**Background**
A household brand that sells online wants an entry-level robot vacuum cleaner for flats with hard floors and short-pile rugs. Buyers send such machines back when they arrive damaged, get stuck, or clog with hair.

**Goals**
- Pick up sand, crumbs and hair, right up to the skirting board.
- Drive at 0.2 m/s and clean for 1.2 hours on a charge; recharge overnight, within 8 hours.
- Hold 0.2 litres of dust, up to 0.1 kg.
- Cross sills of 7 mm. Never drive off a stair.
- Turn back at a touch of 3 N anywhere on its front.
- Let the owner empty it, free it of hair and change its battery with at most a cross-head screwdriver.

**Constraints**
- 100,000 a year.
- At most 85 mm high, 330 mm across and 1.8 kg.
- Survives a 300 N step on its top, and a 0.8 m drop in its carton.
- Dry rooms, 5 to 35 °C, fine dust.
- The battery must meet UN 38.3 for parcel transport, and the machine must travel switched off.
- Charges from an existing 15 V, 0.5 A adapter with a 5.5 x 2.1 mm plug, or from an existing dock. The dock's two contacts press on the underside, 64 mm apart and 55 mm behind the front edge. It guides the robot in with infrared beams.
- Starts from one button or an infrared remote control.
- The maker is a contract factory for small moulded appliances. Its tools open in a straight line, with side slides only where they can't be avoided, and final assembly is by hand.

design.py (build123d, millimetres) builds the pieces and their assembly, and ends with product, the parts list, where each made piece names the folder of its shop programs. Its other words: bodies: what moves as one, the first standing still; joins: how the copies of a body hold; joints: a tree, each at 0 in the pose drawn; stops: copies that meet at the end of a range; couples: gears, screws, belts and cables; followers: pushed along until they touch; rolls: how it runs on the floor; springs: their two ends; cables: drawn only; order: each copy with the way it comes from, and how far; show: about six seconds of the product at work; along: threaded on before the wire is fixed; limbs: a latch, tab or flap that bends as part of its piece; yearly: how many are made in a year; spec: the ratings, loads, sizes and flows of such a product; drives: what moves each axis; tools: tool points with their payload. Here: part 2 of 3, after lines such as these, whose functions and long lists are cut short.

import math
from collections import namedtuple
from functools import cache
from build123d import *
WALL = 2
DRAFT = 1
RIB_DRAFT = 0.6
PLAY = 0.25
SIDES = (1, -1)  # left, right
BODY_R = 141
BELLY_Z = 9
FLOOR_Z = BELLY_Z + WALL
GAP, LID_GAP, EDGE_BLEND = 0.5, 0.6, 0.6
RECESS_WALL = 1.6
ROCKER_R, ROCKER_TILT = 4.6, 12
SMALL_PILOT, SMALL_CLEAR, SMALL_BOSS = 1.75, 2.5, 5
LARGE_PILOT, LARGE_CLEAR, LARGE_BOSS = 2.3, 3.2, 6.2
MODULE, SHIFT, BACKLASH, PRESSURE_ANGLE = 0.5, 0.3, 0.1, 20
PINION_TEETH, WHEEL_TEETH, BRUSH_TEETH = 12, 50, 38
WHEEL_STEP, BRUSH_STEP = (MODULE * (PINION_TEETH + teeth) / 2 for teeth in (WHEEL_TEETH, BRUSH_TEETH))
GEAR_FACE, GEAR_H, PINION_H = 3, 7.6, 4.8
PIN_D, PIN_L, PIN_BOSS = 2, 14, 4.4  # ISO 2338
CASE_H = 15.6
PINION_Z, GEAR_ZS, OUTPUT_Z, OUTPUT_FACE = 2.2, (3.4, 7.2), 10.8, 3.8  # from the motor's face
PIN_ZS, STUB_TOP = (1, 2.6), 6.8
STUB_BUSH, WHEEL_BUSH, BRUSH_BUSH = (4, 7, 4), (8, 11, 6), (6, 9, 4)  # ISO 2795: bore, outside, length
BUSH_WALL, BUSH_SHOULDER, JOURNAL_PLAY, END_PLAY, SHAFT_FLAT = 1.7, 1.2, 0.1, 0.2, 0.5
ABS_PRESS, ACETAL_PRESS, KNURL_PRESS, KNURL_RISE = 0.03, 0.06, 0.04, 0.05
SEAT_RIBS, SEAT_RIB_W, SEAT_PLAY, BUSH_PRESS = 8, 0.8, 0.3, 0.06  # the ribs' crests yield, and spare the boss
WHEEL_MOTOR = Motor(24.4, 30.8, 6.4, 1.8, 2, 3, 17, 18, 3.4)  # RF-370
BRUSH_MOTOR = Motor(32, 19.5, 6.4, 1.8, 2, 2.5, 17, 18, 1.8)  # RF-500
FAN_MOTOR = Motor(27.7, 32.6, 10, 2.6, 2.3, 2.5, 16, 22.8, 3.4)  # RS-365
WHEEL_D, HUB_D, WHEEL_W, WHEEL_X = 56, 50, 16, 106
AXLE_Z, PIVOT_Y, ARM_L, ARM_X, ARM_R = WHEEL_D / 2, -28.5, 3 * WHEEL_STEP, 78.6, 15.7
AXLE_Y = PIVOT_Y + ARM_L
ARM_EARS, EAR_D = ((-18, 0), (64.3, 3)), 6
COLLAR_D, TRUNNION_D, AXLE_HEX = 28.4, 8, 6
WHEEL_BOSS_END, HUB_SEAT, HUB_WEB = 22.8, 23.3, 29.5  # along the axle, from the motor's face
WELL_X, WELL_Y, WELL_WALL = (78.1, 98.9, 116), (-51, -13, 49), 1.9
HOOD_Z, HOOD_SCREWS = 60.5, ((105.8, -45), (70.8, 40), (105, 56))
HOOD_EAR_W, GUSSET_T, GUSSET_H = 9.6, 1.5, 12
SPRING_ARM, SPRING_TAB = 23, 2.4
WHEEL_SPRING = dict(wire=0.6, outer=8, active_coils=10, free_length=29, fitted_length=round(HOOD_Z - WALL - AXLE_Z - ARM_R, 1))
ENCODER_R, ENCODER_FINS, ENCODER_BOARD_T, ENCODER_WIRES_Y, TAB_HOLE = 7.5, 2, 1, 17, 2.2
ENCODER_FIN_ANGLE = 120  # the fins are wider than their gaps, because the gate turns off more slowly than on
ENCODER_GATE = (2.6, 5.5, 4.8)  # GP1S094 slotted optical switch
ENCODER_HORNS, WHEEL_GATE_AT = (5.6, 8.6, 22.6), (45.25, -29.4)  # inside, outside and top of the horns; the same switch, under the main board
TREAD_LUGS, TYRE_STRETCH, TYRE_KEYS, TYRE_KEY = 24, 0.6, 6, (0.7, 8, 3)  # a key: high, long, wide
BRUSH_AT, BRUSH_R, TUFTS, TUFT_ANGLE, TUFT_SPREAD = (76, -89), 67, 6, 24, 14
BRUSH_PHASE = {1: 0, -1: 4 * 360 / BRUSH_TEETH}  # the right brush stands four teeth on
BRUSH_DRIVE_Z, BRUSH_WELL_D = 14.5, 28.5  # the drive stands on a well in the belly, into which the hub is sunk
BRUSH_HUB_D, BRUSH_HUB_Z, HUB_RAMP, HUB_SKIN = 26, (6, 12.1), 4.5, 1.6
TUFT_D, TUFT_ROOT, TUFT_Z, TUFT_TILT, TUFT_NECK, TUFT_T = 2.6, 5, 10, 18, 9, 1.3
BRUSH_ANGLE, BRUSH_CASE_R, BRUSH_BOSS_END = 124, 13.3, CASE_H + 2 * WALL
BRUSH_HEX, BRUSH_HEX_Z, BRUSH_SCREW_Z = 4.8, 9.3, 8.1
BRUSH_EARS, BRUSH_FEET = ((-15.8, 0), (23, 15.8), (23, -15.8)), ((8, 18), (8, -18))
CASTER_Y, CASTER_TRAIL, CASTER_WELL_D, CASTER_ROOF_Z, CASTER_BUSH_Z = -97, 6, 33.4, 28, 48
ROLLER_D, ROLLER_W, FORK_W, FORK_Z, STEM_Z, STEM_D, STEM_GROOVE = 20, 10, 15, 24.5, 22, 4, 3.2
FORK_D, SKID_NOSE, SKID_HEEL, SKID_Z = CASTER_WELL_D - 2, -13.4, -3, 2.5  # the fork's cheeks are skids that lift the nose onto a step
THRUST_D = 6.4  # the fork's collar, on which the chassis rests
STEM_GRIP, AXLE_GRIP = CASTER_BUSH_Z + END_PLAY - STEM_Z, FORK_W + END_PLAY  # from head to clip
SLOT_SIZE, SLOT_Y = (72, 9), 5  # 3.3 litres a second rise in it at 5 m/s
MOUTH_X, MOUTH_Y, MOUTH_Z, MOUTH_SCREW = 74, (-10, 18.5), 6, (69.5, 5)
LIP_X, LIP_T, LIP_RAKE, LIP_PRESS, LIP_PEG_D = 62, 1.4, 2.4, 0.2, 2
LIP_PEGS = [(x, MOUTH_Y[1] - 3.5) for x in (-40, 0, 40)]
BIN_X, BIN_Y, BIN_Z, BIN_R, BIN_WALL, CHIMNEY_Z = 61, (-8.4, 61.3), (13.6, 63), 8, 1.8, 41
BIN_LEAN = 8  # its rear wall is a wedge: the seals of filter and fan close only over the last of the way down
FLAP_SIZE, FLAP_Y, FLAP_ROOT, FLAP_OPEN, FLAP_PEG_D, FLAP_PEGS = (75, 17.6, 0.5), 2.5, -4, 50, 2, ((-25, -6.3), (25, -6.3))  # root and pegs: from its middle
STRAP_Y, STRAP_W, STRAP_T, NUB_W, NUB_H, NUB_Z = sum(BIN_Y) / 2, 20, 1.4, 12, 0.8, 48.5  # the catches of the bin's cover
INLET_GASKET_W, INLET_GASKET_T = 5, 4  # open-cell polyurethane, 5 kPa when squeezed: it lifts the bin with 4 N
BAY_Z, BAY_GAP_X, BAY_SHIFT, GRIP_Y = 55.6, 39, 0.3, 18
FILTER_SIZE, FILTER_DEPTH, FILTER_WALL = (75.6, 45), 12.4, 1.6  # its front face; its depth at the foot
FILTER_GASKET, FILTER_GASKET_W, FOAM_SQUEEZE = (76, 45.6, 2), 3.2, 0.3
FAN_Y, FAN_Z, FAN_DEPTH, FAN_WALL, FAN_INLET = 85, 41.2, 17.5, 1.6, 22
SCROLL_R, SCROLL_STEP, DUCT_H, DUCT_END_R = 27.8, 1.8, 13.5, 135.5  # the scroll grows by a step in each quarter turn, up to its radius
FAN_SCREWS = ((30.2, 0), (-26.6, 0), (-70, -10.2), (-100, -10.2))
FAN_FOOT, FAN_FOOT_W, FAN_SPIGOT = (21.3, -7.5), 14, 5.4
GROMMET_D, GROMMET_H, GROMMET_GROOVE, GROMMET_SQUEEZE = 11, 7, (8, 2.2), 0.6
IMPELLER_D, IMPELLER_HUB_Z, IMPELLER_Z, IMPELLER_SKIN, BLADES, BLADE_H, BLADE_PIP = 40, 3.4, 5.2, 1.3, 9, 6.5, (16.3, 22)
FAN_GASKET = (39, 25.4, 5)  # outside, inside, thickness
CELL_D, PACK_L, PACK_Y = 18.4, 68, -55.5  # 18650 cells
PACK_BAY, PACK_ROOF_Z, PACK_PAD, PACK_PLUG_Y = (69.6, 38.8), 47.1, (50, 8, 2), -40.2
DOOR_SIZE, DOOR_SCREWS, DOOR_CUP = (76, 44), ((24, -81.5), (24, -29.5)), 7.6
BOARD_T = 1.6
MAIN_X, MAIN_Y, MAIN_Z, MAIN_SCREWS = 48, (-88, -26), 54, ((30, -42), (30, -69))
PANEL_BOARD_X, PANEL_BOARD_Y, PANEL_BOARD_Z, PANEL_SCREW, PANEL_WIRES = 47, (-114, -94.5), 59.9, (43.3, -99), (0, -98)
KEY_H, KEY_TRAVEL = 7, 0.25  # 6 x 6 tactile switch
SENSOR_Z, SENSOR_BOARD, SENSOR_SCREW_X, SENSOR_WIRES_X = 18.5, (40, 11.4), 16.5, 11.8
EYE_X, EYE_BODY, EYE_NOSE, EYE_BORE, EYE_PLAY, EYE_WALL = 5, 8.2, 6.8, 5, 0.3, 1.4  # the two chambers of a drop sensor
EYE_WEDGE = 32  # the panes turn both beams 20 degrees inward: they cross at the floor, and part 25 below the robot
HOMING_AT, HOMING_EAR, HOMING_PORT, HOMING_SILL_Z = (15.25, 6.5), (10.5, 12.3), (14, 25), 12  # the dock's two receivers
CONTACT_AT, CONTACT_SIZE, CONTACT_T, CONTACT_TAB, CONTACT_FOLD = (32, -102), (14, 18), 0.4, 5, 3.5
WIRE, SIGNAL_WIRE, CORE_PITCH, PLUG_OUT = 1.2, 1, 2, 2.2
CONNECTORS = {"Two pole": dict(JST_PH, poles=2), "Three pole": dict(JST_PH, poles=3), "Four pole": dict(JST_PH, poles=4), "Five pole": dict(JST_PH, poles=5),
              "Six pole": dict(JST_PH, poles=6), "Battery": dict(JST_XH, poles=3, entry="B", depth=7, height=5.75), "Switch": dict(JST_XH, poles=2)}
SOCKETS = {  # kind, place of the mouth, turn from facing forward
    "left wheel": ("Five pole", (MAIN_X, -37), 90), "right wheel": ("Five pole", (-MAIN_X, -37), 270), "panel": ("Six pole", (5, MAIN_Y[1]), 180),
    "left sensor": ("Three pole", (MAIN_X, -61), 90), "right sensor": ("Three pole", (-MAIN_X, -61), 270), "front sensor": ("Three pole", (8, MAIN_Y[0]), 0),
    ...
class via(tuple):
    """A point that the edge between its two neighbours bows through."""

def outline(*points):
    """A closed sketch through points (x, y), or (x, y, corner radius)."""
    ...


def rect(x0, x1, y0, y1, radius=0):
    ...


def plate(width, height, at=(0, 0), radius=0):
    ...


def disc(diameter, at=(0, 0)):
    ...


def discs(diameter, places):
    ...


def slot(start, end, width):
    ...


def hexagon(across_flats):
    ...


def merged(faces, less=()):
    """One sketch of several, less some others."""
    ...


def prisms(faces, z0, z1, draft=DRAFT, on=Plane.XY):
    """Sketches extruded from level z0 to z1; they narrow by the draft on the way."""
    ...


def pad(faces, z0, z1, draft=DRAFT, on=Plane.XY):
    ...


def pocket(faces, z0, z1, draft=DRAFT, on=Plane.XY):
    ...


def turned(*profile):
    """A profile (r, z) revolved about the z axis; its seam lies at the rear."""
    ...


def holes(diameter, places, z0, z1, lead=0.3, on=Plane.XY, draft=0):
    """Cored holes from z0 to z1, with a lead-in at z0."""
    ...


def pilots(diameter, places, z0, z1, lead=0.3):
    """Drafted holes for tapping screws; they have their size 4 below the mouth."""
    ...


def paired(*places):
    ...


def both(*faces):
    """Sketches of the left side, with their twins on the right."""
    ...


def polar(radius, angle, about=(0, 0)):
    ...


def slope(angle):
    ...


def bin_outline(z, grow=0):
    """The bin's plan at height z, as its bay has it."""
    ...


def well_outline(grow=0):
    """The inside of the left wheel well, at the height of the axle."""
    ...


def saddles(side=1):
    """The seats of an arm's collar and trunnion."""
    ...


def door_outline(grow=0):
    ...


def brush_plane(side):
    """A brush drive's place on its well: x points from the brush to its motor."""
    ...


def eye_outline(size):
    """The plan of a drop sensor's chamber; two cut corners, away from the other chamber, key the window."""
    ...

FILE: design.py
def make_battery_door():
    with BuildPart() as door:
        pad(door_outline(), BELLY_Z, FLOOR_Z, 0)
        pad([plate(PACK_L - 8, 1.2, (0, PACK_Y + k * (PACK_BAY[1] / 2 - 0.8))) for k in SIDES], FLOOR_Z, FLOOR_Z + 2.5)
        # cups sink the screws' heads
        pad(discs(DOOR_CUP, paired(*DOOR_SCREWS)), FLOOR_Z, FLOOR_Z + WALL)
        pocket(discs(4.8, paired(*DOOR_SCREWS)), BELLY_Z, FLOOR_Z)
        holes(SMALL_CLEAR, paired(*DOOR_SCREWS), FLOOR_Z, FLOOR_Z + WALL, 0)
    return door.part


def make_battery_pad():
    with BuildPart() as cushion:
        pad(plate(*PACK_PAD[:2], radius=2), 0, PACK_PAD[2], 0)
    return cushion.part


def make_sensor_window():
    """One in each chamber of a drop sensor, between the chassis' floor and the board. Its pane is a prism, thick toward the other chamber."""
    top, face, thin = SENSOR_Z - FLOOR_Z, 0.3 - WALL, 1
    prism = Plane((-EYE_BORE / 2, 0, face + thin), x_dir=(0, 1, 0), z_dir=(-slope(EYE_WEDGE), 0, 1))
    with BuildPart() as window:
        pad(eye_outline(EYE_BODY), top, 0)
        pad(eye_outline(EYE_NOSE), 0, face)
        with BuildPart(mode=Mode.SUBTRACT):
            pad(plate(EYE_BORE, EYE_BORE, radius=0.5), top, face, RIB_DRAFT)
            pocket(plate(30, 30), 0, -10, 0, prism)
    return window.part


def contact_plate(folded):
    """A charging plate under z = 0; its two tabs rise through the floor, and are folded over it."""
    t, half = CONTACT_T, CONTACT_SIZE[1] / 2 + 0.8
    if folded:
        tab = [(half + t, WALL + t, 2 * t), (half - CONTACT_FOLD, WALL + t), (half - CONTACT_FOLD, WALL), (half, WALL, t)]
    else:
        top = WALL + CONTACT_FOLD - 2 * t + math.pi / 2 * 1.5 * t
        tab = [(half + t, top), (half, top)]
    side = [(half + t, -t, 2 * t), *tab, (half, 0, t)]
    with BuildPart() as contact:
        pad(outline(*side, *[(-p[0], *p[1:]) for p in reversed(side)]), -CONTACT_TAB / 2, CONTACT_TAB / 2, 0, Plane.YZ)
        pad(plate(CONTACT_SIZE[0], CONTACT_SIZE[1] - 1, radius=2), -t, 0, 0)
    return contact.part


def make_charging_plate():
    return contact_plate(True)


# ---------------------------------------------------------------- caster
def make_caster_fork():
    axle_z, inside = ROLLER_D / 2, ROLLER_W / 2 + PLAY
    with BuildPart() as fork:
        pad(both(rect(inside - 0.15, FORK_W / 2 + 0.17, -20, 20)), FORK_Z, SKID_Z, RIB_DRAFT)
        cheek = outline((SKID_NOSE - 0.3, FORK_Z), (SKID_NOSE, BELLY_Z + GAP, 1.5), (SKID_HEEL, SKID_Z, 3), (CASTER_TRAIL + 1, SKID_Z, 3),
                        (CASTER_TRAIL + 5, axle_z, 3), (CASTER_TRAIL + 5.3, FORK_Z))
        add(prisms(cheek, -12, 12, 0, Plane.YZ), mode=Mode.INTERSECT)
        pad(disc(FORK_D), FORK_Z, FORK_Z + 2.4)
        pad(disc(THRUST_D), FORK_Z + 2.4, CASTER_ROOF_Z)
        pad(disc(STEM_D + 3.8), FORK_Z, STEM_Z)
        holes(STEM_D - 0.04, [(0, 0)], STEM_Z, CASTER_ROOF_Z)
        pocket(disc(STEM_D + 0.15, (CASTER_TRAIL, axle_z)), -12, 12, 0, Plane.YZ)
    return fork.part


def make_caster_roller():
    r, half, bore = ROLLER_D / 2, ROLLER_W / 2, (STEM_D + PLAY) / 2
    face = [(bore, half - 0.3), (bore + 0.3, half), (bore + 1.6, half), (bore + 1.8, 1), (r - 2.2, 1), (r - 2, half - 0.4), (r - 0.9, half - 0.4)]
    with BuildPart() as roller:
        add(turned(*face, via((r, 0)), *[(x, -z) for x, z in reversed(face)]))
    return roller.part


def stem_profile(grip, grooved=True):
    r, groove = STEM_D / 2, grip
    neck = [(r, groove), (STEM_GROOVE / 2, groove), (STEM_GROOVE / 2, groove + 0.65), (r, groove + 0.65)] if grooved else []
    return [(0, -1.2), (r + 0.9, -1.2), (r + 1.2, -0.9), (r + 1.2, 0), (r, 0), *neck, (r, groove + 2), (r - 0.4, groove + 2.4), (0, groove + 2.4)]


def make_caster_stem():
    with BuildPart() as stem:
        add(turned(*stem_profile(STEM_GRIP)))
    return stem.part


def make_caster_axle():
    with BuildPart() as axle:
        add(turned(*stem_profile(AXLE_GRIP)))
    return axle.part


# ---------------------------------------------------------------- gears
@cache
def gear_outline(teeth):
    """Involute teeth. A pinion has a tooth on the x axis, a wheel a gap, so that a train along x meshes."""
    shift = SHIFT if teeth == PINION_TEETH else -SHIFT
    pitch, alpha = MODULE * teeth / 2, math.radians(PRESSURE_ANGLE)
    base, tip, root = pitch * math.cos(alpha), pitch + MODULE * (1 + shift), pitch - MODULE * (1.25 - shift)
    thickness = MODULE * (math.pi / 2 + 2 * shift * math.tan(alpha)) - BACKLASH / 2

    def flank_point(r, centre, side):
        phi = math.acos(min(base / r, 1))
        return polar(r, centre + side * math.degrees(thickness / (2 * pitch) + math.tan(alpha) - alpha - math.tan(phi) + phi))

    start, points = max(base, root), []
    for k in range(teeth):
        centre = (k + (shift < 0) / 2) * 360 / teeth
        flanks = [[*([flank_point(root, centre, side)] if start > root else []), flank_point(start, centre, side),
                   via(flank_point((start + tip) / 2, centre, side)), flank_point(tip, centre, side)] for side in (-1, 1)]
        points += flanks[0] + flanks[1][::-1]
    return outline(*points)


def rim_radius(teeth):
    return MODULE * (teeth / 2 - 1.25 - SHIFT) - 1.5


def toothed_rim(teeth):
    return merged([gear_outline(teeth)], [disc(2 * rim_radius(teeth))])


def make_motor_pinion():
    """Pressed on a flatted shaft; a keeper in the case stops it from walking off."""
    bore = WHEEL_MOTOR.shaft - ACETAL_PRESS
    with BuildPart() as pinion:
        pad(gear_outline(PINION_TEETH), 0, PINION_H, 0)
        pocket(merged([disc(bore)], [rect(-bore, bore, bore / 2 - SHAFT_FLAT, bore)]), 0, PINION_H, 0)
        pocket(disc(WHEEL_MOTOR.shaft + 0.6), 0, 0.4, 45)
    return pinion.part


def step_gear(teeth):
    with BuildPart() as gear:
        add(turned((0, 0), (rim_radius(teeth), 0), (rim_radius(teeth), GEAR_FACE - 1.2), (4.1, GEAR_FACE - 1.2), (3.9, GEAR_FACE), (0, GEAR_FACE)))
        pad(gear_outline(PINION_TEETH), GEAR_FACE, GEAR_H, 0)
        holes(PIN_D + 0.15, [(0, 0)], 0, GEAR_H)
        pad(toothed_rim(teeth), 0, GEAR_FACE, 0)
    return gear.part


def make_wheel_step_gear():
    return step_gear(WHEEL_TEETH)


def make_brush_step_gear():
    return step_gear(BRUSH_TEETH)


def bush_start(bush, boss_end):
    return boss_end - BUSH_SHOULDER - bush[2]


def output_gear(teeth, bush, boss_end, journal_end, hex_size, hex_end, pilot):
    """The last wheel of a train, with its stub, journal and drive hexagon; z runs from the motor's face."""
    top, rim, stub, journal = OUTPUT_Z + OUTPUT_FACE, rim_radius(teeth), (STUB_BUSH[0] - JOURNAL_PLAY) / 2, (bush[0] - JOURNAL_PLAY) / 2
    tip, shoulder, collar = STUB_TOP - STUB_BUSH[2], STUB_TOP + END_PLAY, bush_start(bush, boss_end) - END_PLAY
    with BuildPart() as gear:
        add(turned((0, tip), (stub - 0.45, tip), (stub - 0.04, tip + 0.4), (stub, shoulder), (stub + 0.4, shoulder), (stub + 0.45, OUTPUT_Z),
                   (rim, OUTPUT_Z), (rim, top - 1.8), (journal + 0.8, top - 1.8), (journal + 0.7, collar), (0, collar)))
        pad(disc(2 * journal), collar, journal_end, RIB_DRAFT)
        pad(hexagon(hex_size), journal_end, hex_end, RIB_DRAFT)
        pilots(pilot, [(0, 0)], hex_end, OUTPUT_Z + 1)
        pad(toothed_rim(teeth), OUTPUT_Z, top, 0)
    return gear.part


def make_wheel_output_gear():
    return output_gear(WHEEL_TEETH, WHEEL_BUSH, WHEEL_BOSS_END, HUB_SEAT - END_PLAY, AXLE_HEX, HUB_WEB, LARGE_PILOT)


def make_brush_output_gear():
    motor_z = BRUSH_DRIVE_Z + CASE_H + WALL
    return output_gear(BRUSH_TEETH, BRUSH_BUSH, BRUSH_BOSS_END, motor_z - BRUSH_HUB_Z[1] - END_PLAY, BRUSH_HEX, motor_z - BRUSH_HEX_Z, SMALL_PILOT)


def motor_screws(motor):
    return [(0, side * motor.screw_pitch / 2) for side in SIDES]


def motor_tabs(motor):
    return paired((motor.tab_pitch / 2, 0))


def motor_seat(motor, on=Plane.XY):
    """Holes in a wall for a motor's boss and screws."""
    holes(motor.boss_d + 0.1, [(0, 0)], 0, WALL, 0.3, on)
    holes(motor.screw + PLAY, motor_screws(motor), 0, WALL, 0, on)


def bush_seat(bush, at, z0, z1, on):
    """A drafted seat that ends at a shoulder; its straight crush ribs grip the bush over their whole length."""
    grip, ribs = bush[1] - BUSH_PRESS, PolarLocations(0, SEAT_RIBS).local_locations
    with BuildPart() as seat:
        pad(disc(bush[1] + SEAT_PLAY, at), z0, z1, RIB_DRAFT, on)
        pocket([rect(grip / 2, bush[1], -SEAT_RIB_W / 2, SEAT_RIB_W / 2).moved(Pos(*at) * turn) for turn in ribs], z0, z1, 0, on)
        pad(disc(grip + 0.8, at), z0, z0 + math.copysign(0.5, z1 - z0), 45, on)
    add(seat.part, mode=Mode.SUBTRACT)


def motor_side(motor, step, on=Plane.XY):
    """What the wall that carries the motor has inside: the motor's seat, two press seats for pins and the seat of the stub's bush."""
    for k, (gear_z, pin_z) in enumerate(zip(GEAR_ZS, PIN_ZS), 1):
        pad(disc(PIN_BOSS, (k * step, 0)), WALL, gear_z - END_PLAY, DRAFT, on)
        holes(PIN_D - ABS_PRESS, [(k * step, 0)], gear_z - END_PLAY, pin_z, 0.3, on)
    pad(disc(STUB_BUSH[1] + 2 * BUSH_WALL, (3 * step, 0)), WALL, STUB_TOP, DRAFT, on)
    bush_seat(STUB_BUSH, (3 * step, 0), STUB_TOP, STUB_TOP - STUB_BUSH[2], on)
    pocket(disc(STUB_BUSH[0] + 1, (3 * step, 0)), STUB_TOP - STUB_BUSH[2], WALL, DRAFT, on)
    motor_seat(motor, on)


def output_side(step, bush, boss_end, keeper_end, on=Plane.XY):
    """What the opposite wall has: the pinion's keeper, two bosses that shut the pins in, and the seat of the output's bush."""
    keeper_z = PINION_Z + PINION_H + 0.6
    pad(disc(TRUNNION_D), CASE_H, keeper_z, DRAFT, on)
    pocket(disc(TRUNNION_D - 3), keeper_z, keeper_end, RIB_DRAFT, on)
    for k, (gear_z, pin_z) in enumerate(zip(GEAR_ZS, PIN_ZS), 1):
        pad(disc(PIN_BOSS, (k * step, 0)), CASE_H, gear_z + GEAR_H + END_PLAY, DRAFT, on)
        holes(PIN_D + 0.05, [(k * step, 0)], gear_z + GEAR_H + END_PLAY, pin_z + PIN_L + 0.1, 0.3, on)
    pad(disc(bush[1] + 2 * BUSH_WALL, (3 * step, 0)), CASE_H + WALL, boss_end, DRAFT, on)
    bush_seat(bush, (3 * step, 0), CASE_H, boss_end - BUSH_SHOULDER, on)
    pocket(disc(bush[0] + 0.8, (3 * step, 0)), boss_end - BUSH_SHOULDER, boss_end, DRAFT, on)


# ---------------------------------------------------------------- wheel arms
def arm_plane(side):
    """The face of a wheel motor: y points up and z outward."""
    return Plane((side * ARM_X, PIVOT_Y, AXLE_Z), x_dir=(0, side, 0), z_dir=(side, 0, 0))


def arm_outline(grow=0):
    return slot((0, 0), (ARM_L, 0), 2 * (ARM_R + grow))


def arm_ears():
    return [slot((x - math.copysign(4, x), y), (x, y), EAR_D) for x, y in ARM_EARS]


def swing_angle():
    """How far an arm drops until its rear ear lands on the chassis' floor."""
    x, y = ARM_EARS[1]
    return math.degrees(math.atan2(y, x) + math.asin((AXLE_Z - FLOOR_Z - EAR_D / 2) / math.hypot(x, y)))


def make_left_wheel_case():
    half = WHEEL_SPRING["outer"] / 2 - WHEEL_SPRING["wire"] - 0.4
    with BuildPart() as case:
        pad(arm_outline(), CASE_H, 0, RIB_DRAFT)
        pad(arm_ears(), CASE_H, 6, RIB_DRAFT)
        pad(outline((SPRING_ARM - half, ARM_R - 1), (SPRING_ARM + half, ARM_R - 1), (SPRING_ARM + half, ARM_R + 2), (SPRING_ARM + 1.2, ARM_R + 4.5),
                    (SPRING_ARM - 1.2, ARM_R + 4.5), (SPRING_ARM - half, ARM_R + 2)), CASE_H, CASE_H - SPRING_TAB, 0)
        pocket(arm_outline(-WALL), CASE_H, WALL, RIB_DRAFT)
        # collar round the motor, on which the arm swings
        pad(disc(COLLAR_D), 0, -6, RIB_DRAFT)
        pocket(disc(WHEEL_MOTOR.diameter + 0.5), -6, 0, RIB_DRAFT)
        motor_side(WHEEL_MOTOR, WHEEL_STEP)
        pilots(SMALL_PILOT, ARM_EARS, CASE_H, 5)
    return case.part


def make_left_wheel_cover():
    top, thrust = CASE_H + WALL, WELL_X[1] - ARM_X - 0.45
    with BuildPart() as cover:
        pad(merged([arm_outline(), *arm_ears()]), CASE_H, top, 0)
        add(turned((0, top), (TRUNNION_D / 2 + 1.4, top), (TRUNNION_D / 2 + 1.3, thrust), (TRUNNION_D / 2, thrust), (TRUNNION_D / 2 - 0.04, thrust + 3.2),
                   (TRUNNION_D / 2 - 0.5, thrust + 3.7), (0, thrust + 3.7)))
        output_side(WHEEL_STEP, WHEEL_BUSH, WHEEL_BOSS_END, thrust + 2)
        holes(SMALL_CLEAR, ARM_EARS, top, CASE_H, 0)
    return cover.part


def hood_body(inset=0):
    low, top = AXLE_Z - inset, HOOD_Z - inset
    side = outline((WELL_Y[0] - 5, low - 1), (WELL_Y[2] + 4 - inset, low - 1), (WELL_Y[2] + 4 - inset, top, 24 - inset), (WELL_Y[1] - 2, top, 20), (WELL_Y[0] - 5, top - 14))
    with BuildPart() as body:
        pad(well_outline(WELL_WALL - inset), low, HOOD_Z + 1)
        add(prisms(side, WELL_X[0] - 5, WELL_X[2] + 5, 0, Plane.YZ), mode=Mode.INTERSECT)
    return body.part


def wheel_spring_at(side=1):
    return side * (ARM_X + CASE_H - SPRING_TAB / 2), PIVOT_Y + SPRING_ARM


def hood_ear(wall, screw_at):
    """An ear from the hood's wall to a screw, between two gussets."""
    run, half = Vector(screw_at) - Vector(wall), HOOD_EAR_W / 2
    end = run.length + 3.5
    with BuildPart() as ear:
        pad([rect(0, end, side * (half - GUSSET_T), side * half) for side in SIDES], WALL, GUSSET_H, RIB_DRAFT)
        add(prisms(outline((0, 0), (end, 0), (end - 0.1, WALL + 0.6), (WELL_WALL, GUSSET_H), (0, GUSSET_H)), -half, half, 0, Plane.XZ), mode=Mode.INTERSECT)
        pad(rect(0, end, -half, half), 0, WALL, 0)
    return ear.part.moved(Plane((*wall, AXLE_Z), x_dir=run, z_dir=(0, 0, 1)).location)


def make_left_wheel_hood():
    roof = HOOD_Z - WALL
    reaches = ((WELL_X[1], HOOD_SCREWS[0][1]), (WELL_X[0], HOOD_SCREWS[1][1]), (HOOD_SCREWS[2][0], WELL_Y[2]))
    with BuildPart() as hood:
        add(hood_body())
        add([hood_ear(wall, at) for wall, at in zip(reaches, HOOD_SCREWS)])
        add(hood_body(WALL), mode=Mode.SUBTRACT)
        add(saddles(), mode=Mode.SUBTRACT)
        # the arm's upper stop and the spring's peg
        pad(rect(WELL_X[0] - 0.5, ARM_X + CASE_H + 1.5, AXLE_Y - 0.9, AXLE_Y + 0.9), roof, AXLE_Z + ARM_R, RIB_DRAFT)
        pad(disc(6, wheel_spring_at()), roof + 0.5, roof - 4, 3)
        pocket(disc(3, wheel_spring_at()), roof - 4, roof)
        holes(LARGE_CLEAR, HOOD_SCREWS, AXLE_Z + WALL, AXLE_Z, 0)
    return hood.part


def opposite(left):
    with BuildPart() as right:
        add(left)
        mirror(about=Plane.YZ, mode=Mode.REPLACE)
    return right.part


def make_right_wheel_case():
    return opposite(make_left_wheel_case())


def make_right_wheel_cover():
    return opposite(make_left_wheel_cover())


def make_right_wheel_hood():
    return opposite(make_left_wheel_hood())


def wheel_faces():
    """The inner face, the middle and the outer face of a wheel, from its motor's face."""
    return [WHEEL_X + k * WHEEL_W / 2 - ARM_X for k in (-1, 0, 1)]

def tyre_keys(radius, grow=0):
    """The keys on a hub's rim, which keep the tyre from slipping round or off."""
    (high, length, width), middle = TYRE_KEY, wheel_faces()[1]
    with BuildPart() as keys:
        pad([rect(radius - 1.2, radius + 2, -length / 2 - grow, length / 2 + grow).moved(at) for at in PolarLocations(0, TYRE_KEYS).local_locations],
            middle - width / 2 - grow, middle + width / 2 + grow, 0)
        add(prisms(disc(2 * (radius + high)), middle - width, middle + width, 0), mode=Mode.INTERSECT)
    return keys.part


def make_wheel_hub():
    (inner, middle, outer), r = wheel_faces(), HUB_D / 2
    with BuildPart() as hub:
        add(turned((0, HUB_SEAT), (5.4, HUB_SEAT), (5.5, HUB_WEB), (r - 2.1, HUB_WEB), (r - 1.9, inner), (r - 0.7, inner), (r - 0.1, inner + 1),
                   (r, middle), (r - 0.1, outer), (r - 1.9, outer), (r - 2.1, HUB_WEB + WALL), (0, HUB_WEB + WALL)))
        add(tyre_keys(r))
        pad([rect(5, r - 1.5, -0.65, 0.65).moved(at) for at in PolarLocations(0, 6).local_locations], HUB_WEB, HUB_SEAT + 1.5)
        pocket(hexagon(AXLE_HEX + 0.12), HUB_SEAT, HUB_WEB, RIB_DRAFT)
        pocket(disc(AXLE_HEX + 1.3), HUB_SEAT, HUB_SEAT + 0.6, 45)
        holes(LARGE_CLEAR, [(0, 0)], HUB_WEB + WALL, HUB_WEB, 0)
    return hub.part


def make_tyre():
    inner, middle, outer = wheel_faces()
    with BuildPart() as tyre:
        pad(disc(WHEEL_D), inner, outer, 0)
        pocket(disc(HUB_D - TYRE_STRETCH), inner, outer, 0)
        add(tyre_keys((HUB_D - TYRE_STRETCH) / 2, 0.1), mode=Mode.SUBTRACT)
        for row, edge in enumerate((inner, outer)):
            grooves = PolarLocations(WHEEL_D / 2, TREAD_LUGS, row * 180 / TREAD_LUGS).local_locations
            pocket([plate(2.4, 2.6).moved(at) for at in grooves], edge, middle)
    return tyre.part


def encoder_face():
    """The top of the encoder's board, behind the motor's face."""
    return WHEEL_MOTOR.length + WHEEL_MOTOR.boss_h + ENCODER_BOARD_T


def make_encoder_cap():
    """z runs from the top of the encoder's board."""
    low, half = ENCODER_GATE[2] + 0.5, ENCODER_FIN_ANGLE / 2
    fin = outline(polar(ENCODER_R - 0.5, -half), polar(ENCODER_R + 0.5, -half), via((ENCODER_R + 0.5, 0)),
                  polar(ENCODER_R + 0.5, half), polar(ENCODER_R - 0.5, half), via((ENCODER_R - 0.5, 0)))
    with BuildPart() as cap:
        pad(disc(2 * ENCODER_R + 1.4), low, low + 1, 0)
        pad([fin.moved(at) for at in PolarLocations(0, ENCODER_FINS).local_locations], low, 2.6, RIB_DRAFT)
        pad(disc(5), low, 1.5)
        holes(WHEEL_MOTOR.shaft - KNURL_PRESS, [(0, 0)], 1.5, low + 1)
    return cap.part


# ---------------------------------------------------------------- side brushes
def brush_motor_plane():
    """The face of a brush motor in its drive: x points to the brush and z down."""
    return Plane((3 * BRUSH_STEP, 0, CASE_H + WALL), x_dir=(-1, 0, 0), z_dir=(0, 0, -1))


def brush_case_outline(grow=0):
    return slot((0, 0), (3 * BRUSH_STEP, 0), 2 * (BRUSH_CASE_R + grow))


def brush_lugs(places, width):
    return [slot((max(x, x + 4) if x < 0 else x, y * 0.7), (x, y), width) for x, y in places]


def make_brush_case():
    with BuildPart() as case:
        pad(brush_case_outline(), CASE_H, 0, RIB_DRAFT)
        pad(brush_lugs(BRUSH_EARS, SMALL_BOSS), CASE_H, 6, RIB_DRAFT)
        pad(brush_lugs(BRUSH_FEET, 7), CASE_H, CASE_H - WALL, 0)
        pocket(brush_case_outline(-WALL), CASE_H, WALL, RIB_DRAFT)
        output_side(BRUSH_STEP, BRUSH_BUSH, BRUSH_BOSS_END, CASE_H, brush_motor_plane())
        pilots(SMALL_PILOT, BRUSH_EARS, CASE_H, 5)
        holes(LARGE_CLEAR, BRUSH_FEET, CASE_H, CASE_H - WALL, 0)
    return case.part


def make_brush_cover():
    with BuildPart() as cover:
        pad(merged([brush_case_outline(), *brush_lugs(BRUSH_EARS, SMALL_BOSS)]), CASE_H, CASE_H + WALL, 0)
        motor_side(BRUSH_MOTOR, BRUSH_STEP, brush_motor_plane())
        holes(SMALL_CLEAR, BRUSH_EARS, CASE_H + WALL, CASE_H, 0)
    return cover.part


def tuft_turns():
    return [Rot(0, 0, (TUFT_ANGLE - BRUSH_ANGLE) % (360 / TUFTS) + k * 360 / TUFTS) for k in range(TUFTS)]


def tuft_plane(turn=Location()):
    """The floor of a tuft's hole in the hub: z points along the tuft."""
    return Plane(turn * Plane((TUFT_ROOT, 0, TUFT_Z), x_dir=(0, 1, 0), z_dir=(1, 0, -slope(TUFT_TILT))).location)


def make_brush_hub(drilled=True):
    """A saucer: its rim lies inside the belly, its bevel rides over a step, and its screw's head is sunk."""
    (low, top), r = BRUSH_HUB_Z, BRUSH_HUB_D / 2
    with BuildPart() as hub:
        add(turned((0, top), (r, top), (r - 0.06, BELLY_Z), (r - HUB_RAMP, low, 2), (2.6, low), (2.5, BRUSH_SCREW_Z), (0, BRUSH_SCREW_Z)))
        # cored out from above, between the ribs that take the tufts
        with BuildPart(mode=Mode.SUBTRACT):
            add(turned((4.6, top), (4.7, low + HUB_SKIN), (r - HUB_RAMP - 0.4, low + HUB_SKIN), (r - HUB_SKIN - 0.05, BELLY_Z + 0.8), (r - HUB_SKIN, top)))
            pocket([rect(0, r, -2.1, 2.1).moved(turn) for turn in tuft_turns()], low + 1, top)
        pocket(hexagon(BRUSH_HEX + 0.12), top, BRUSH_HEX_Z, RIB_DRAFT)
        pocket(disc(BRUSH_HEX + 1.1), top, top - 0.5, 45)
        holes(SMALL_CLEAR, [(0, 0)], BRUSH_HEX_Z, low, 0)
        if drilled:
            for turn in tuft_turns():
                add(turned((0, -0.78), (TUFT_D / 2, 0), (TUFT_D / 2, r), (0, r)).moved(tuft_plane(turn).location), mode=Mode.SUBTRACT)
    return hub.part


# ---------------------------------------------------------------- air path
def make_suction_mouth():
    y0, y1 = MOUTH_Y
    seat = BELLY_Z - LIP_T
    with BuildPart() as mouth:
        pad(rect(-MOUTH_X, MOUTH_X, y0, y1, 5), BELLY_Z, MOUTH_Z)
        pocket(outline((y0 - 1, MOUTH_Z - 1), (y0 + 9, MOUTH_Z - 1), (y0 - 1, MOUTH_Z + 2.5)), -MOUTH_X - 1, MOUTH_X + 1, 0, Plane.YZ)
        pocket(plate(*SLOT_SIZE, (0, SLOT_Y), 3), BELLY_Z, MOUTH_Z, 0)
        pocket(plate(SLOT_SIZE[0] + 4, SLOT_SIZE[1] + 4, (0, SLOT_Y), 5), MOUTH_Z, MOUTH_Z + 2.2, 45)
        # rebate and pegs for the lip
        pocket(rect(-LIP_X - GAP, LIP_X + GAP, y1 - 7.2, y1 + 1), BELLY_Z, seat, 0)
        pad(discs(LIP_PEG_D - 0.05, LIP_PEGS), seat, BELLY_Z - 0.1)
        pocket(discs(4.8, paired(MOUTH_SCREW)), MOUTH_Z, MOUTH_Z + 1.2)
        holes(SMALL_CLEAR, paired(MOUTH_SCREW), BELLY_Z, MOUTH_Z, 0)
    return mouth.part


def lip_section():
    """The blade trails behind the slot and is pressed on the floor."""
    y = MOUTH_Y[1] + 0.1
    return [(y - 7, BELLY_Z), (y - 7, BELLY_Z - LIP_T), (y, BELLY_Z - LIP_T), (y + LIP_RAKE, -LIP_PRESS), (y + LIP_RAKE + 0.8, -LIP_PRESS), (y + LIP_T - 0.2, BELLY_Z)]


def make_floor_lip():
    with BuildPart() as lip:
        pad(outline(*lip_section()), -LIP_X, LIP_X, 0, Plane.YZ)
        holes(LIP_PEG_D, LIP_PEGS, BELLY_Z, BELLY_Z - LIP_T, 0)
    return lip.part


def make_inlet_gasket():
    with BuildPart() as gasket:
        pad(plate(*(size + 2 * INLET_GASKET_W for size in SLOT_SIZE), radius=3 + INLET_GASKET_W), 0, INLET_GASKET_T, 0)
        pocket(plate(*SLOT_SIZE, radius=3), 0, INLET_GASKET_T, 0)
    return gasket.part


def washer(outer, inner, thickness):
    with BuildPart() as ring:
        pad(disc(outer), 0, thickness, 0)
        pocket(disc(inner), 0, thickness, 0)
    return ring.part


def make_fan_gasket():
    return washer(*FAN_GASKET)


def bin_back(z):
    """Where the outside of the bin's leaning rear wall lies at height z."""
    return BIN_Y[1] - (BIN_Z[1] - z) * slope(BIN_LEAN)


def bin_wall_plane(z, grow=0):
    """The bin's rear wall at height z: z points forward and y up."""
    return Plane((0, bin_back(z) + grow, z), x_dir=(1, 0, 0), z_dir=(0, -1, slope(BIN_LEAN)))


def bin_body(low, top, grow=0):
    """The bin's outside between two heights."""
    with BuildPart() as body:
        sides = [(z, grow - (BIN_Z[1] - z) * slope(RIB_DRAFT)) for z in (low, top)]
        loft([rect(-BIN_X - g, BIN_X + g, BIN_Y[0] - g, bin_back(z) + grow, BIN_R + g).moved(Pos(0, 0, z)) for z, g in sides], ruled=True)
    return body.part


def chimney_outline(grow=0):
    """The inlet's chimney with its ledge, which reaches through the bin's front wall."""
    return rect(-SLOT_SIZE[0] / 2 - grow, SLOT_SIZE[0] / 2 + grow, BIN_Y[0] - 6, SLOT_Y + SLOT_SIZE[1] / 2 + grow, 3 + grow)


def filter_plane():
    """The front of the filter frame, which lies on the bin's guides: z points to the rear and y down."""
    floor = BIN_Z[0] + BIN_WALL
    front = bin_back(floor) - BIN_WALL - FILTER_GASKET[2] * (1 - FOAM_SQUEEZE) - FILTER_DEPTH
    foot = Plane((0, front, floor), x_dir=(1, 0, 0), z_dir=(0, 1, slope(RIB_DRAFT)))
    return Plane(foot.from_local_coords((0, -FILTER_SIZE[1] / 2, 0)), x_dir=foot.x_dir, z_dir=foot.z_dir)


def filter_gasket_plane():
    return bin_wall_plane(BIN_Z[0] + BIN_WALL + FILTER_GASKET[1] / 2 - 0.2, -BIN_WALL)


def bin_outlet(reach=2):
    return prisms(disc(FAN_INLET + 2, (0, FAN_Z)), BIN_WALL + 1 - bin_back(FAN_Z - FAN_INLET / 2), -BIN_Y[1] - reach, 0, Plane.XZ)


def make_dust_bin():
    low, top = BIN_Z
    floor, side = low + BIN_WALL, FILTER_GASKET[0] / 2 + 0.1
    front = filter_plane().from_local_coords((0, FILTER_SIZE[1] / 2, 0)).Y
    with BuildPart() as box:
        add(bin_body(low, top))
        fillet(box.faces().sort_by(Axis.Z)[0].edges(), 2)
        # the inside, less the inlet's chimney and the filter's guides
        with BuildPart(mode=Mode.SUBTRACT):
            add(bin_body(floor, top, -BIN_WALL))
            pocket(chimney_outline(BIN_WALL), low, CHIMNEY_Z, RIB_DRAFT)
            guide = outline((side - 3, front - 2.1), (side + 2.1, front - 2.1), (side + 2.1, BIN_Y[1]), (side, BIN_Y[1]), (side, front), (side - 3, front))
            pocket(both(guide), floor, top - 8, RIB_DRAFT)
        pocket(plate(*SLOT_SIZE, (0, SLOT_Y), 3), low, CHIMNEY_Z, RIB_DRAFT)
        # the flap's ledge is cored out from below, and carries two pegs
        pocket(rect(-SLOT_SIZE[0] / 2, SLOT_SIZE[0] / 2, BIN_Y[0] - 2, SLOT_Y - SLOT_SIZE[1] / 2 - BIN_WALL, 1), low, CHIMNEY_Z - BIN_WALL, RIB_DRAFT)
        pad(discs(FLAP_PEG_D, [(x, FLAP_Y + y) for x, y in FLAP_PEGS]), CHIMNEY_Z, CHIMNEY_Z + 2, 3)
        add(bin_outlet(), mode=Mode.SUBTRACT)
        # a nub at each end for the cover's straps
        nub = outline((BIN_X - 1, NUB_Z), (BIN_X + NUB_H, NUB_Z), (BIN_X + NUB_H, NUB_Z + 0.6), (BIN_X - 0.3, NUB_Z + 2.8), (BIN_X - 1, NUB_Z + 2.8))
        pad(both(nub), -STRAP_Y - NUB_W / 2, -STRAP_Y + NUB_W / 2, 0, Plane.XZ)
    return box.part


def make_inlet_flap():
    """Soft sheet rubber on the chimney: 30 Pa of the fan's draught bend it open, and it springs shut."""
    with BuildPart() as flap:
        pad(plate(*FLAP_SIZE[:2], radius=2), 0, FLAP_SIZE[2], 0)
        pocket(discs(FLAP_PEG_D, FLAP_PEGS), 0, FLAP_SIZE[2], 0)
    return flap.part


def make_filter_gasket():
    width, height, thickness = FILTER_GASKET
    with BuildPart() as gasket:
        pad(plate(width, height, radius=2), 0, thickness, 0)
        pocket(plate(width - 2 * FILTER_GASKET_W, height - 2 * FILTER_GASKET_W, radius=1), 0, thickness, 0)
    return gasket.part


def strap_window(side, reach=3):
    """The window of a strap, which catches under the bin's nub."""
    return prisms(rect(STRAP_Y - NUB_W / 2 - GAP, STRAP_Y + NUB_W / 2 + GAP, NUB_Z - 0.2, NUB_Z + 3.1), side * BIN_X, side * (BIN_X + reach), 0, Plane.YZ)


def make_bin_cover():
    top = BIN_Z[1]
    wells = [(0, GRIP_Y + side * 10.5) for side in SIDES]
    with BuildPart() as cover:
        pad(merged([bin_outline(top), plate(2 * (BIN_X + STRAP_T + 0.05), STRAP_W, (0, STRAP_Y))]), top, top + WALL, 0)
        # two straps carry the bin; a fingernail under their ends lifts them off
        pad(both(rect(BIN_X + 0.05, BIN_X + STRAP_T + 0.05, STRAP_Y - STRAP_W / 2, STRAP_Y + STRAP_W / 2)), top, NUB_Z - 2.5, RIB_DRAFT)
        pocket(both(outline((BIN_X, NUB_Z - 1.5), (BIN_X, NUB_Z - 2.6), (BIN_X + 0.7, NUB_Z - 2.6))), -BIN_Y[1], -BIN_Y[0], 0, Plane.XZ)
        add(strap_window(1) + strap_window(-1), mode=Mode.SUBTRACT)
        # plug rim
        with BuildPart():
            add(bin_body(top - 2.1, top, -0.1 - BIN_WALL))
            chamfer(faces().sort_by(Axis.Z)[0].edges(), 0.4)
            pocket(bin_outline(top, -BIN_WALL - 1.7), top, top - 2.1, 0)
        # a rib keeps the filter's wedge down on its gasket
        filter_top = filter_plane().from_local_coords((0, -FILTER_SIZE[1] / 2, FILTER_DEPTH / 2))
        pad(plate(50, 1.4, (0, filter_top.Y)), top, filter_top.Z + 0.1)
        # two finger wells
        pad([plate(47.6, 17.6, at, 6.8) for at in wells], top, top - 8.8, 3)
        pocket([plate(44.2, 14.2, at, 5.1) for at in wells], top + WALL, top - 7, 3)
    return cover.part


def filter_rim():
    """The filter frame's rim, parallel to the bin's rear wall."""
    return Plane((0, FILTER_SIZE[1] / 2, FILTER_DEPTH), x_dir=(1, 0, 0), z_dir=(0, slope(BIN_LEAN + RIB_DRAFT), 1))


def filter_body(grow=0, beyond=0):
    """The filter frame's outside, a wedge."""
    width, height = FILTER_SIZE
    deepest = 2 * FILTER_DEPTH
    spread = 2 * (grow + deepest * slope(RIB_DRAFT))
    with BuildPart() as body:
        pad(plate(width + spread, height + spread, radius=2.2 + grow), deepest, -grow, RIB_DRAFT)
        pocket(plate(200, 200), beyond, deepest, 0, filter_rim())
    return body.part


def make_filter_frame():
    with BuildPart() as frame:
        add(filter_body())
        add(filter_body(-FILTER_WALL, 1), mode=Mode.SUBTRACT)
        pocket([plate(15, 17.5, radius=1).moved(at) for at in GridLocations(17.2, 19.7, 4, 2).local_locations], 0, FILTER_WALL, 0)
    return frame.part


def fan_plane():
    """The face of the fan's motor: y points up and z forward."""
    return Plane((0, FAN_Y, FAN_Z), x_dir=(1, 0, 0), z_dir=(0, -1, 0))


def fan_gasket_plane():
    """The seat of the fan's gasket, in the fan's frame: parallel to the bin's rear wall."""
    return Plane(fan_plane().location.inverse() * bin_wall_plane(FAN_Z, FAN_GASKET[2] * (1 - FOAM_SQUEEZE)).location)


def scroll_outline(grow=0):
    """The inside of the scroll: four tangent arcs from the duct's floor back to the tongue, and the duct, which runs out to the right."""
    a, ceiling = SCROLL_STEP / 2, DUCT_H - SCROLL_R + grow
    points = [(-BODY_R, ceiling), (-BODY_R, -SCROLL_R - grow)]
    for k, centre in enumerate(((-a, -a), (a, -a), (a, a), (-a, a))):
        radius, start = SCROLL_R + grow - a - k * SCROLL_STEP, 90 * k - 90
        sweep = 90 if k < 3 else math.degrees(math.asin((a - ceiling) / radius))
        points += [polar(radius, start, centre), via(polar(radius, start + sweep / 2, centre))]
    return outline(*points, (*polar(radius, start + sweep, centre), 0.8))


def duct_end():
    """What lies beyond the duct's mouth, which follows the chassis' rim."""
    ends = [(-math.sqrt(DUCT_END_R ** 2 - (FAN_Y - z) ** 2), z) for z in (-1, FAN_DEPTH + WALL + 1)]
    return prisms(outline(*ends, *((-2 * BODY_R, z) for _, z in ends[::-1])), -50, 50, 0, Plane.XZ)


def fan_lugs():
    """Bosses of the cover's screws: two beside the scroll, two on the duct."""
    return [slot((x - math.copysign(2, x), y) if y == 0 else (x, y - 2), (x, y), SMALL_BOSS + 0.2) for x, y in FAN_SCREWS]


def fork_outline():
    """The slot in a foot of the fan, open to the rear, for a grommet."""
    (x, z), r = FAN_FOOT, GROMMET_GROOVE[0] / 2
    return outline((x - r, z), via((x, z + r)), (x + r, z), (x + r + 0.1, 2 * z), (x - r - 0.1, 2 * z))


def make_fan_housing():
    foot_x, foot_z = FAN_FOOT
    with BuildPart() as housing:
        pad([scroll_outline(FAN_WALL), *fan_lugs()], FAN_DEPTH, 0, RIB_DRAFT)
        # two forked feet, level with the shaft, so that the gasket doesn't tip the fan
        pad([plate(FAN_FOOT_W, GROMMET_GROOVE[1] - 2 * foot_z * slope(RIB_DRAFT), at) for at in paired((foot_x, 0))], 0, foot_z - GROMMET_D / 2, RIB_DRAFT)
        pocket(both(fork_outline()), -2, 2, 0, Plane.XZ)
        pocket(scroll_outline(), FAN_DEPTH, WALL, RIB_DRAFT)
        add(duct_end(), mode=Mode.SUBTRACT)
        motor_seat(FAN_MOTOR)
        pilots(SMALL_PILOT, FAN_SCREWS, FAN_DEPTH, FAN_DEPTH - 10)
    return housing.part


def make_fan_cover():
    face, seat, r = FAN_DEPTH + WALL, fan_gasket_plane(), FAN_INLET / 2
    top, sheet = face + 10, plate(60, 60)
    with BuildPart() as cover:
        pad(merged([scroll_outline(FAN_WALL), *fan_lugs()]), FAN_DEPTH, face, 0)
        with BuildPart():
            pad(scroll_outline(-0.1), FAN_DEPTH, FAN_DEPTH - 1.5, 0)
            pocket(scroll_outline(-1.3), FAN_DEPTH, FAN_DEPTH - 1.5, 0)
        add(duct_end(), mode=Mode.SUBTRACT)
        # the gasket's slanted seat, with a collar that keeps the gasket from being dragged off
        for diameter, rise in ((FAN_GASKET[0] + 0.3, 0), (FAN_GASKET[1] - 0.7, 1.5)):
            with BuildPart():
                pad(disc(diameter), face, top, RIB_DRAFT)
                pocket(sheet, rise, 20, 0, seat)
        # hollow behind the seat, round the inlet's tube
        with BuildPart(mode=Mode.SUBTRACT):
            add(turned((r + 1.3, FAN_DEPTH), (FAN_GASKET[0] / 2 - 1.5, FAN_DEPTH), (FAN_GASKET[0] / 2 - 1.7, top), (r + 1.5, top)))
            pocket(sheet, -1.8, 20, 0, seat)
        pad(disc(FAN_INLET + 2.6), FAN_DEPTH, FAN_DEPTH - 2)
        add(turned((0, FAN_DEPTH - 2), (r + 0.05, FAN_DEPTH - 2), (r, FAN_DEPTH + 1), (r + 0.15, top), (0, top)), mode=Mode.SUBTRACT)
        # a cross keeps fingers out while the bin is away
        pad(merged([plate(FAN_INLET + 1, 1.6), plate(1.6, FAN_INLET + 1)]), FAN_DEPTH, face, 0)
        holes(SMALL_CLEAR, FAN_SCREWS, face, FAN_DEPTH, 0)
    return cover.part


def blade_pips():
    return [polar(BLADE_PIP[0], BLADE_PIP[1] + k * 360 / BLADES) for k in range(BLADES)]


def make_impeller():
    r, root = IMPELLER_D / 2, IMPELLER_Z + IMPELLER_SKIN
    top = root + BLADE_H
    blade = outline(polar(11.5, -3.6), via(polar(BLADE_PIP[0], BLADE_PIP[1] - 3)), polar(r - 0.3, 31), polar(r - 0.3, 36.4), via(polar(BLADE_PIP[0], BLADE_PIP[1] + 3)), polar(11.3, 4.6))
    with BuildPart() as impeller:
        add(turned((0, IMPELLER_HUB_Z), (3, IMPELLER_HUB_Z), (3.1, IMPELLER_Z), (r, IMPELLER_Z), (r, root), (4.5, root), (3, root + 1.5), (2.8, root + 5), (0, root + 5)))
        pad([blade.moved(at) for at in PolarLocations(0, BLADES).local_locations], root, top)
        pad(discs(2.6, blade_pips()), root, top)
        pad(discs(1.6, blade_pips()), top, top + IMPELLER_SKIN - 0.1, 3)
        holes(FAN_MOTOR.shaft - KNURL_PRESS, [(0, 0)], IMPELLER_HUB_Z, root + 1.5)
        pocket(disc(2.7), root + 5, root + 1.5)
    return impeller.part


def make_impeller_shroud():
    low, eye = IMPELLER_Z + IMPELLER_SKIN + BLADE_H, FAN_INLET / 2 + 1.9
    with BuildPart() as shroud:
        add(turned((eye, low), (IMPELLER_D / 2, low), (IMPELLER_D / 2, low + IMPELLER_SKIN), (eye + 1.2, low + IMPELLER_SKIN), (eye + 1.15, FAN_DEPTH - 0.8), (eye, FAN_DEPTH - 0.8)))
        holes(1.7, blade_pips(), low, low + IMPELLER_SKIN, 0)
    return shroud.part


# ---------------------------------------------------------------- circuit boards
def bare_board(shape, screws, thickness=BOARD_T, hole=SMALL_CLEAR):
    with BuildPart() as board:
        pad(shape, 0, thickness, 0)
        pocket(discs(hole, screws), 0, thickness, 0)
    return board.part


def make_main_board():
    return bare_board(rect(-MAIN_X, MAIN_X, *MAIN_Y, 2), paired(*MAIN_SCREWS))


def make_panel_board():
    return bare_board(rect(-PANEL_BOARD_X, PANEL_BOARD_X, *PANEL_BOARD_Y, 2), paired(PANEL_SCREW))


def make_sensor_board():
    return bare_board(plate(*SENSOR_BOARD, radius=2), paired((SENSOR_SCREW_X, 0)))


def make_front_sensor_board():
    """The front drop sensor's board, with an ear for each of the dock's receivers."""
    (length, width), (inner, tip) = SENSOR_BOARD, HOMING_EAR
    half = [(length / 2, -width / 2, 2), (length / 2, tip, 2), (inner, tip, 1), (inner, width / 2, 1)]
    return bare_board(outline(*half, *[(-x, y, r) for x, y, r in reversed(half)]), paired((SENSOR_SCREW_X, 0)))


def encoder_outline():
    """Two horns, coated with copper, so that one board serves both sides: the front one cuts the wheel gate's beam when the arm has dropped by 12 degrees."""
    inner, outer, top = ENCODER_HORNS
    half = [(6, -11, 2), (12, -5, 2), (12, 8, 2), (outer, top, 1), (inner, top, 0.5), (inner, ENCODER_WIRES_Y + 3, 1)]
    return outline(*half, *[(-x, y, r) for x, y, r in reversed(half)])


def make_encoder_board():
    return bare_board(merged([encoder_outline()], discs(TAB_HOLE, motor_tabs(WHEEL_MOTOR))), [(0, 0)], ENCODER_BOARD_T, 4)


# ---------------------------------------------------------------- bought parts
def screw(d, length, head_d, head_h, pointed=True, flange=0):
    """A pan head screw with a cross recess; it bears on z = 0."""
    tip = [(0.1 * d, -length), (d / 2, 0.8 * d - length)] if pointed else [(0.38 * d, -length), (d / 2, 0.12 * d - length)]
    washer_rim = [(flange / 2, 0), (flange / 2, 0.7), (head_d / 2, 0.7)] if flange else [(head_d / 2, 0)]
    with BuildPart() as part:
        add(turned((0, -length), *tip, (d / 2, 0), *washer_rim, (head_d / 2, head_h * 0.55), (head_d * 0.33, head_h), (0, head_h)))
        pocket(merged([plate(head_d * 0.55, d * 0.2), plate(d * 0.2, head_d * 0.55)]), head_h, head_h * 0.35, 0)
    return part.part


def make_gear_pin():
    with BuildPart() as pin:
        pad(disc(PIN_D), 0, PIN_L, 0)
        chamfer(pin.edges().filter_by(GeomType.CIRCLE), 0.2)
    return pin.part


def sleeve(bore, outside, length):
    with BuildPart() as bush:
        add(washer(outside, bore, length))
        chamfer(bush.edges().filter_by(GeomType.CIRCLE), 0.2)
    return bush.part


def motor_can(motor):
    """A brushed motor's fixed part behind z = 0, with its bearing bosses and two terminals."""
    r, boss, bore, back = motor.diameter / 2, motor.boss_d / 2, motor.shaft / 2 + 0.02, -motor.length
    with BuildPart() as can:
        add(turned((bore, motor.boss_h), (boss, motor.boss_h), (boss, 0), (r, 0, 0.8), (r, back + 2), (r - 0.4, back + 2), (r - 0.4, back),
                   (boss, back), (boss, back - motor.boss_h), (bore, back - motor.boss_h)))
        pad([plate(0.4, 2, at) for at in motor_tabs(motor)], back, back - motor.tab_h, 0)
        holes(motor.screw, motor_screws(motor), 0, -4, 0)
    return can.part


def motor_shaft(motor, front, back, flat_from=None, knurl=None):
    d = motor.shaft
    with BuildPart() as shaft:
        pad(disc(d), -back, front, 0)
        chamfer(shaft.edges().filter_by(GeomType.CIRCLE), 0.2)
        if flat_from:
            pocket(rect(-d, d, d / 2 - SHAFT_FLAT, d), front, flat_from, 0)
        if knurl:
            pad([rect(d / 4, (d + KNURL_RISE) / 2, -0.06, 0.06).moved(at) for at in PolarLocations(0, 12).local_locations], *knurl, 0)
    return shaft.part


def make_tuft():
    tilt, half, strands = math.radians(TUFT_TILT), TUFT_T / 2, 8
    start, neck = (polar(run, -TUFT_TILT, (TUFT_ROOT, TUFT_Z)) for run in (TUFT_NECK - 0.6, TUFT_NECK))
    bend = (start[1] - half) / (1 - math.cos(tilt))
    centre = (start[0] + bend * math.sin(tilt), bend + half)
    under, over = ([polar(radius, -90 - TUFT_TILT, centre), via(polar(radius, -90 - TUFT_TILT / 2, centre)), polar(radius, -90, centre), (BRUSH_R + 1, centre[1] - radius)]
                   for radius in (bend + half, bend - half))
    plan = [(start[0] - 1, -1.1), (start[0] - 1, 1.1), (neck[0], 1.1)]
    for k in range(strands):
        y = TUFT_SPREAD * (0.5 - k / (strands - 0.3))
        plan += [(BRUSH_R - k % 2, y), (BRUSH_R - k % 2, y - 0.7 * TUFT_SPREAD / (strands - 0.3))]
        if k < strands - 1:
            plan.append((neck[0] + (BRUSH_R - neck[0]) * 0.3, (y - 0.85 * TUFT_SPREAD / strands) * 0.36))
    with BuildPart() as tuft:
        pad(outline(*plan, (neck[0], -1.1)), -1, TUFT_Z, 0)
        add(prisms(outline(*under, *over[::-1]), -TUFT_SPREAD, TUFT_SPREAD, 0, Plane.XZ), mode=Mode.INTERSECT)
        pad(disc(TUFT_D + 0.08), 0, TUFT_NECK, 0, tuft_plane())
    return tuft.part


def make_battery_pack():
    """Three 18650 cells in shrink sleeve, along x, standing on z = 0."""
    r = CELL_D / 2 + 0.2
    reach = CELL_D / 2 + r * math.sqrt(3)
    with BuildPart() as pack:
        pad(outline((-reach, 0, r), (reach, 0, r), (0, reach * math.sqrt(3), r)), -PACK_L / 2, PACK_L / 2, 0, Plane.YZ)
    return pack.part


def make_pleated_filter():
    width, height = (size - 2 * FILTER_WALL + 0.1 for size in FILTER_SIZE)
    pleats, depth = 14, 10
    zigzag = [((k / (2 * pleats) - 0.5) * (width - 1), 0.1 + (depth - 1.8) * (k % 2)) for k in range(2 * pleats + 1)]
    with BuildPart() as element:
        pad(plate(width, height, radius=0.4), 0, depth, 0)
        pocket(plate(width - 1.6, height - 1.6), 0, depth, 0)
        pad(outline(*zigzag, *[(x, z + 1.6) for x, z in reversed(zigzag)]), 0.4 - height / 2, height / 2 - 0.4, 0, Plane.XZ)
    return element.part


def make_filter_mesh():
    with BuildPart() as mesh:
        pad(plate(*(size - 2 * FILTER_WALL - 0.1 for size in FILTER_SIZE), radius=0.5), 0, 0.3, 0)
    return mesh.part


def optical_gate(size, gap):
    """A slotted optical switch on z = 0; a flag passes along x."""
    with BuildPart() as gate:
        pad(plate(*size[:2]), 0, size[2], 0)
        pocket(plate(size[0], gap), size[2], size[2] * 0.27, 0)
    return gate.part


def socket(poles, pitch, margin, depth, height, **_):
    """A socket on z = 0; its mouth lies at y = 0 and faces -y."""
    half, mouth = (pitch * (poles - 1) + margin) / 2, 0.6 * depth
    with BuildPart() as part:
        pad(rect(-half, half, 0, depth), 0, height, 0)
        pocket(rect(0.5 - half, half - 0.5, 0, mouth), 0.6, height - 0.6, 0)
        pocket(rect(-0.8, 0.8, 0, mouth), height - 1, height, 0)
    return part.part


def plug(poles, pitch, margin, depth, height, **_):
    """Its keyed plug, as it sits in the socket."""
    half, mouth = (pitch * (poles - 1) + margin) / 2, 0.6 * depth
    with BuildPart() as part:
        pad(rect(0.48 - half, half - 0.48, -PLUG_OUT, mouth), 0.6, height - 0.6, 0)
        pad(rect(-half, half, -PLUG_OUT, -PLUG_OUT + 0.8), 0.3, height - 0.3, 0)
        pad(rect(-0.7, 0.7, -PLUG_OUT, mouth - 0.8), height - 1, height, 0)
    return part.part


def make_key_body():
    with BuildPart() as body:
        pad(plate(6, 6), 0, 3.5, 0)
        pocket(disc(3.6), 3.5, 2 - KEY_TRAVEL, 0)
    return body.part


def make_key_plunger():
    with BuildPart() as plunger:
        pad(disc(3.5), 2, KEY_H, 0)
    return plunger.part


def make_main_switch():
    """KCD11 rocker switch; the panel's face is z = 0."""
    with BuildPart() as switch:
        pad(plate(15, 10.5, radius=0.8), 0, 1.4, 0)
        pad(plate(10.6, 8.6), 0, -11, 0)
        pad(plate(13, 8.6), 0, -0.8, 0)
        ear = outline((5, -11), (6.3, -11), (6.5, -4.5), (7.3, -2.4), (7.3, -RECESS_WALL - 0.05), (5.9, -RECESS_WALL - 0.05), (5.7, -10), (5, -10))
        pad(both(ear), -2, 2, 0, Plane.XZ)
        pocket(plate(2 * ROCKER_R + 0.2, 6.8), 1.4, polar(ROCKER_R, -20 - ROCKER_TILT)[1], 0)
        pad([plate(0.5, 3.6, at) for at in paired((2.5, 0))], -11, -16, 0)
    return switch.part


def make_switch_rocker():
    """It tips about the y axis."""
    side = outline(polar(ROCKER_R, -20), via((ROCKER_R, 0)), polar(ROCKER_R, 42), (0, 2.3), polar(ROCKER_R, 138), via((-ROCKER_R, 0)), polar(ROCKER_R, 200))
    with BuildPart() as rocker:
        pad(side, -3.3, 3.3, 0, Plane.XZ)
    return rocker.part


def make_jack():
    with BuildPart() as jack:
        add(turned((0, -13), (3.25, -13), (3.25, -8), (4, -8), (4, 0), (5, 0), (5, 2), (2.85, 2), (2.85, -7), (1, -7), (1, 0), (0, 0)))
    return jack.part


def make_jack_nut():
    with BuildPart() as nut:
        pad(hexagon(13), 0, 4, 0)
        pocket(disc(8), 0, 4, 0)
    return nut.part


def make_fan_grommet():
    bore, groove, r = FAN_SPIGOT / 2, GROMMET_GROOVE[0] / 2 + 0.03, GROMMET_D / 2
    half = [(groove, GROMMET_GROOVE[1] / 2), (r, GROMMET_GROOVE[1] / 2), (r, GROMMET_H / 2, 1), (bore, GROMMET_H / 2)]
    with BuildPart() as grommet:
        add(turned(*half, *[(p[0], -p[1], *p[2:]) for p in reversed(half)]))
    return grommet.part


def make_stem_clip():
    with BuildPart() as clip:
        pad(merged([disc(7)], [disc(STEM_GROOVE), outline((0, 1.35), (0, -1.35), (1.5, -1.35), (4.5, -2.7), (4.5, 2.7), (1.5, 1.35))]), 0, 0.6, 0)
    return clip.part


def placed(plane, x=0, y=0, z=0, down=False):
    """A place in a drive's own frame; down turns the piece over."""
    return plane.location * Pos(x, y, z) * Rot(180 * down, 0, 0)


def driven(places, z, up=False):
    """Upright screws that bear at height z."""
    return [Pos(*at, z) * Rot(180 * up, 0, 0) for at in places]


def hub_place(side):
    return Pos(side * BRUSH_AT[0], BRUSH_AT[1]) * Rot(0, 0, 90 + side * (BRUSH_ANGLE - 90) + BRUSH_PHASE[side])


def encoder_place(side):
    return arm_plane(side).location * Pos(0, 0, -encoder_face()) * Rot(0, 180, 0)

def sensor_board_place(x, y, turn):
    return Pos(x, y, SENSOR_Z + BOARD_T) * Rot(0, 0, turn) * Rot(180, 0, 0)


def socket_place(name):
    """A side-entry socket lies on the main board; the top-entry one hangs under it, mouth down."""
    kind, at, turn = SOCKETS[name]
    sizes = CONNECTORS[kind]
    if sizes["entry"] == "B":
        return Pos(*at, MAIN_Z - sizes["depth"]) * Rot(90, 0, 0) * Pos(0, 0, -sizes["height"] / 2)
    return Pos(*at, MAIN_Z + BOARD_T) * Rot(0, 0, turn)


def sockets(kind):
    return [name for name in SOCKETS if SOCKETS[name][0] == kind]


if __name__ == "__main__":
    arms = [(side, arm_plane(side)) for side in SIDES]
    brushes = [brush_plane(side) for side in SIDES]
    trains = [Plane(b.location * brush_motor_plane().location) for b in brushes]
    hubs, encoders = [hub_place(side) for side in SIDES], [encoder_place(side) for side in SIDES]
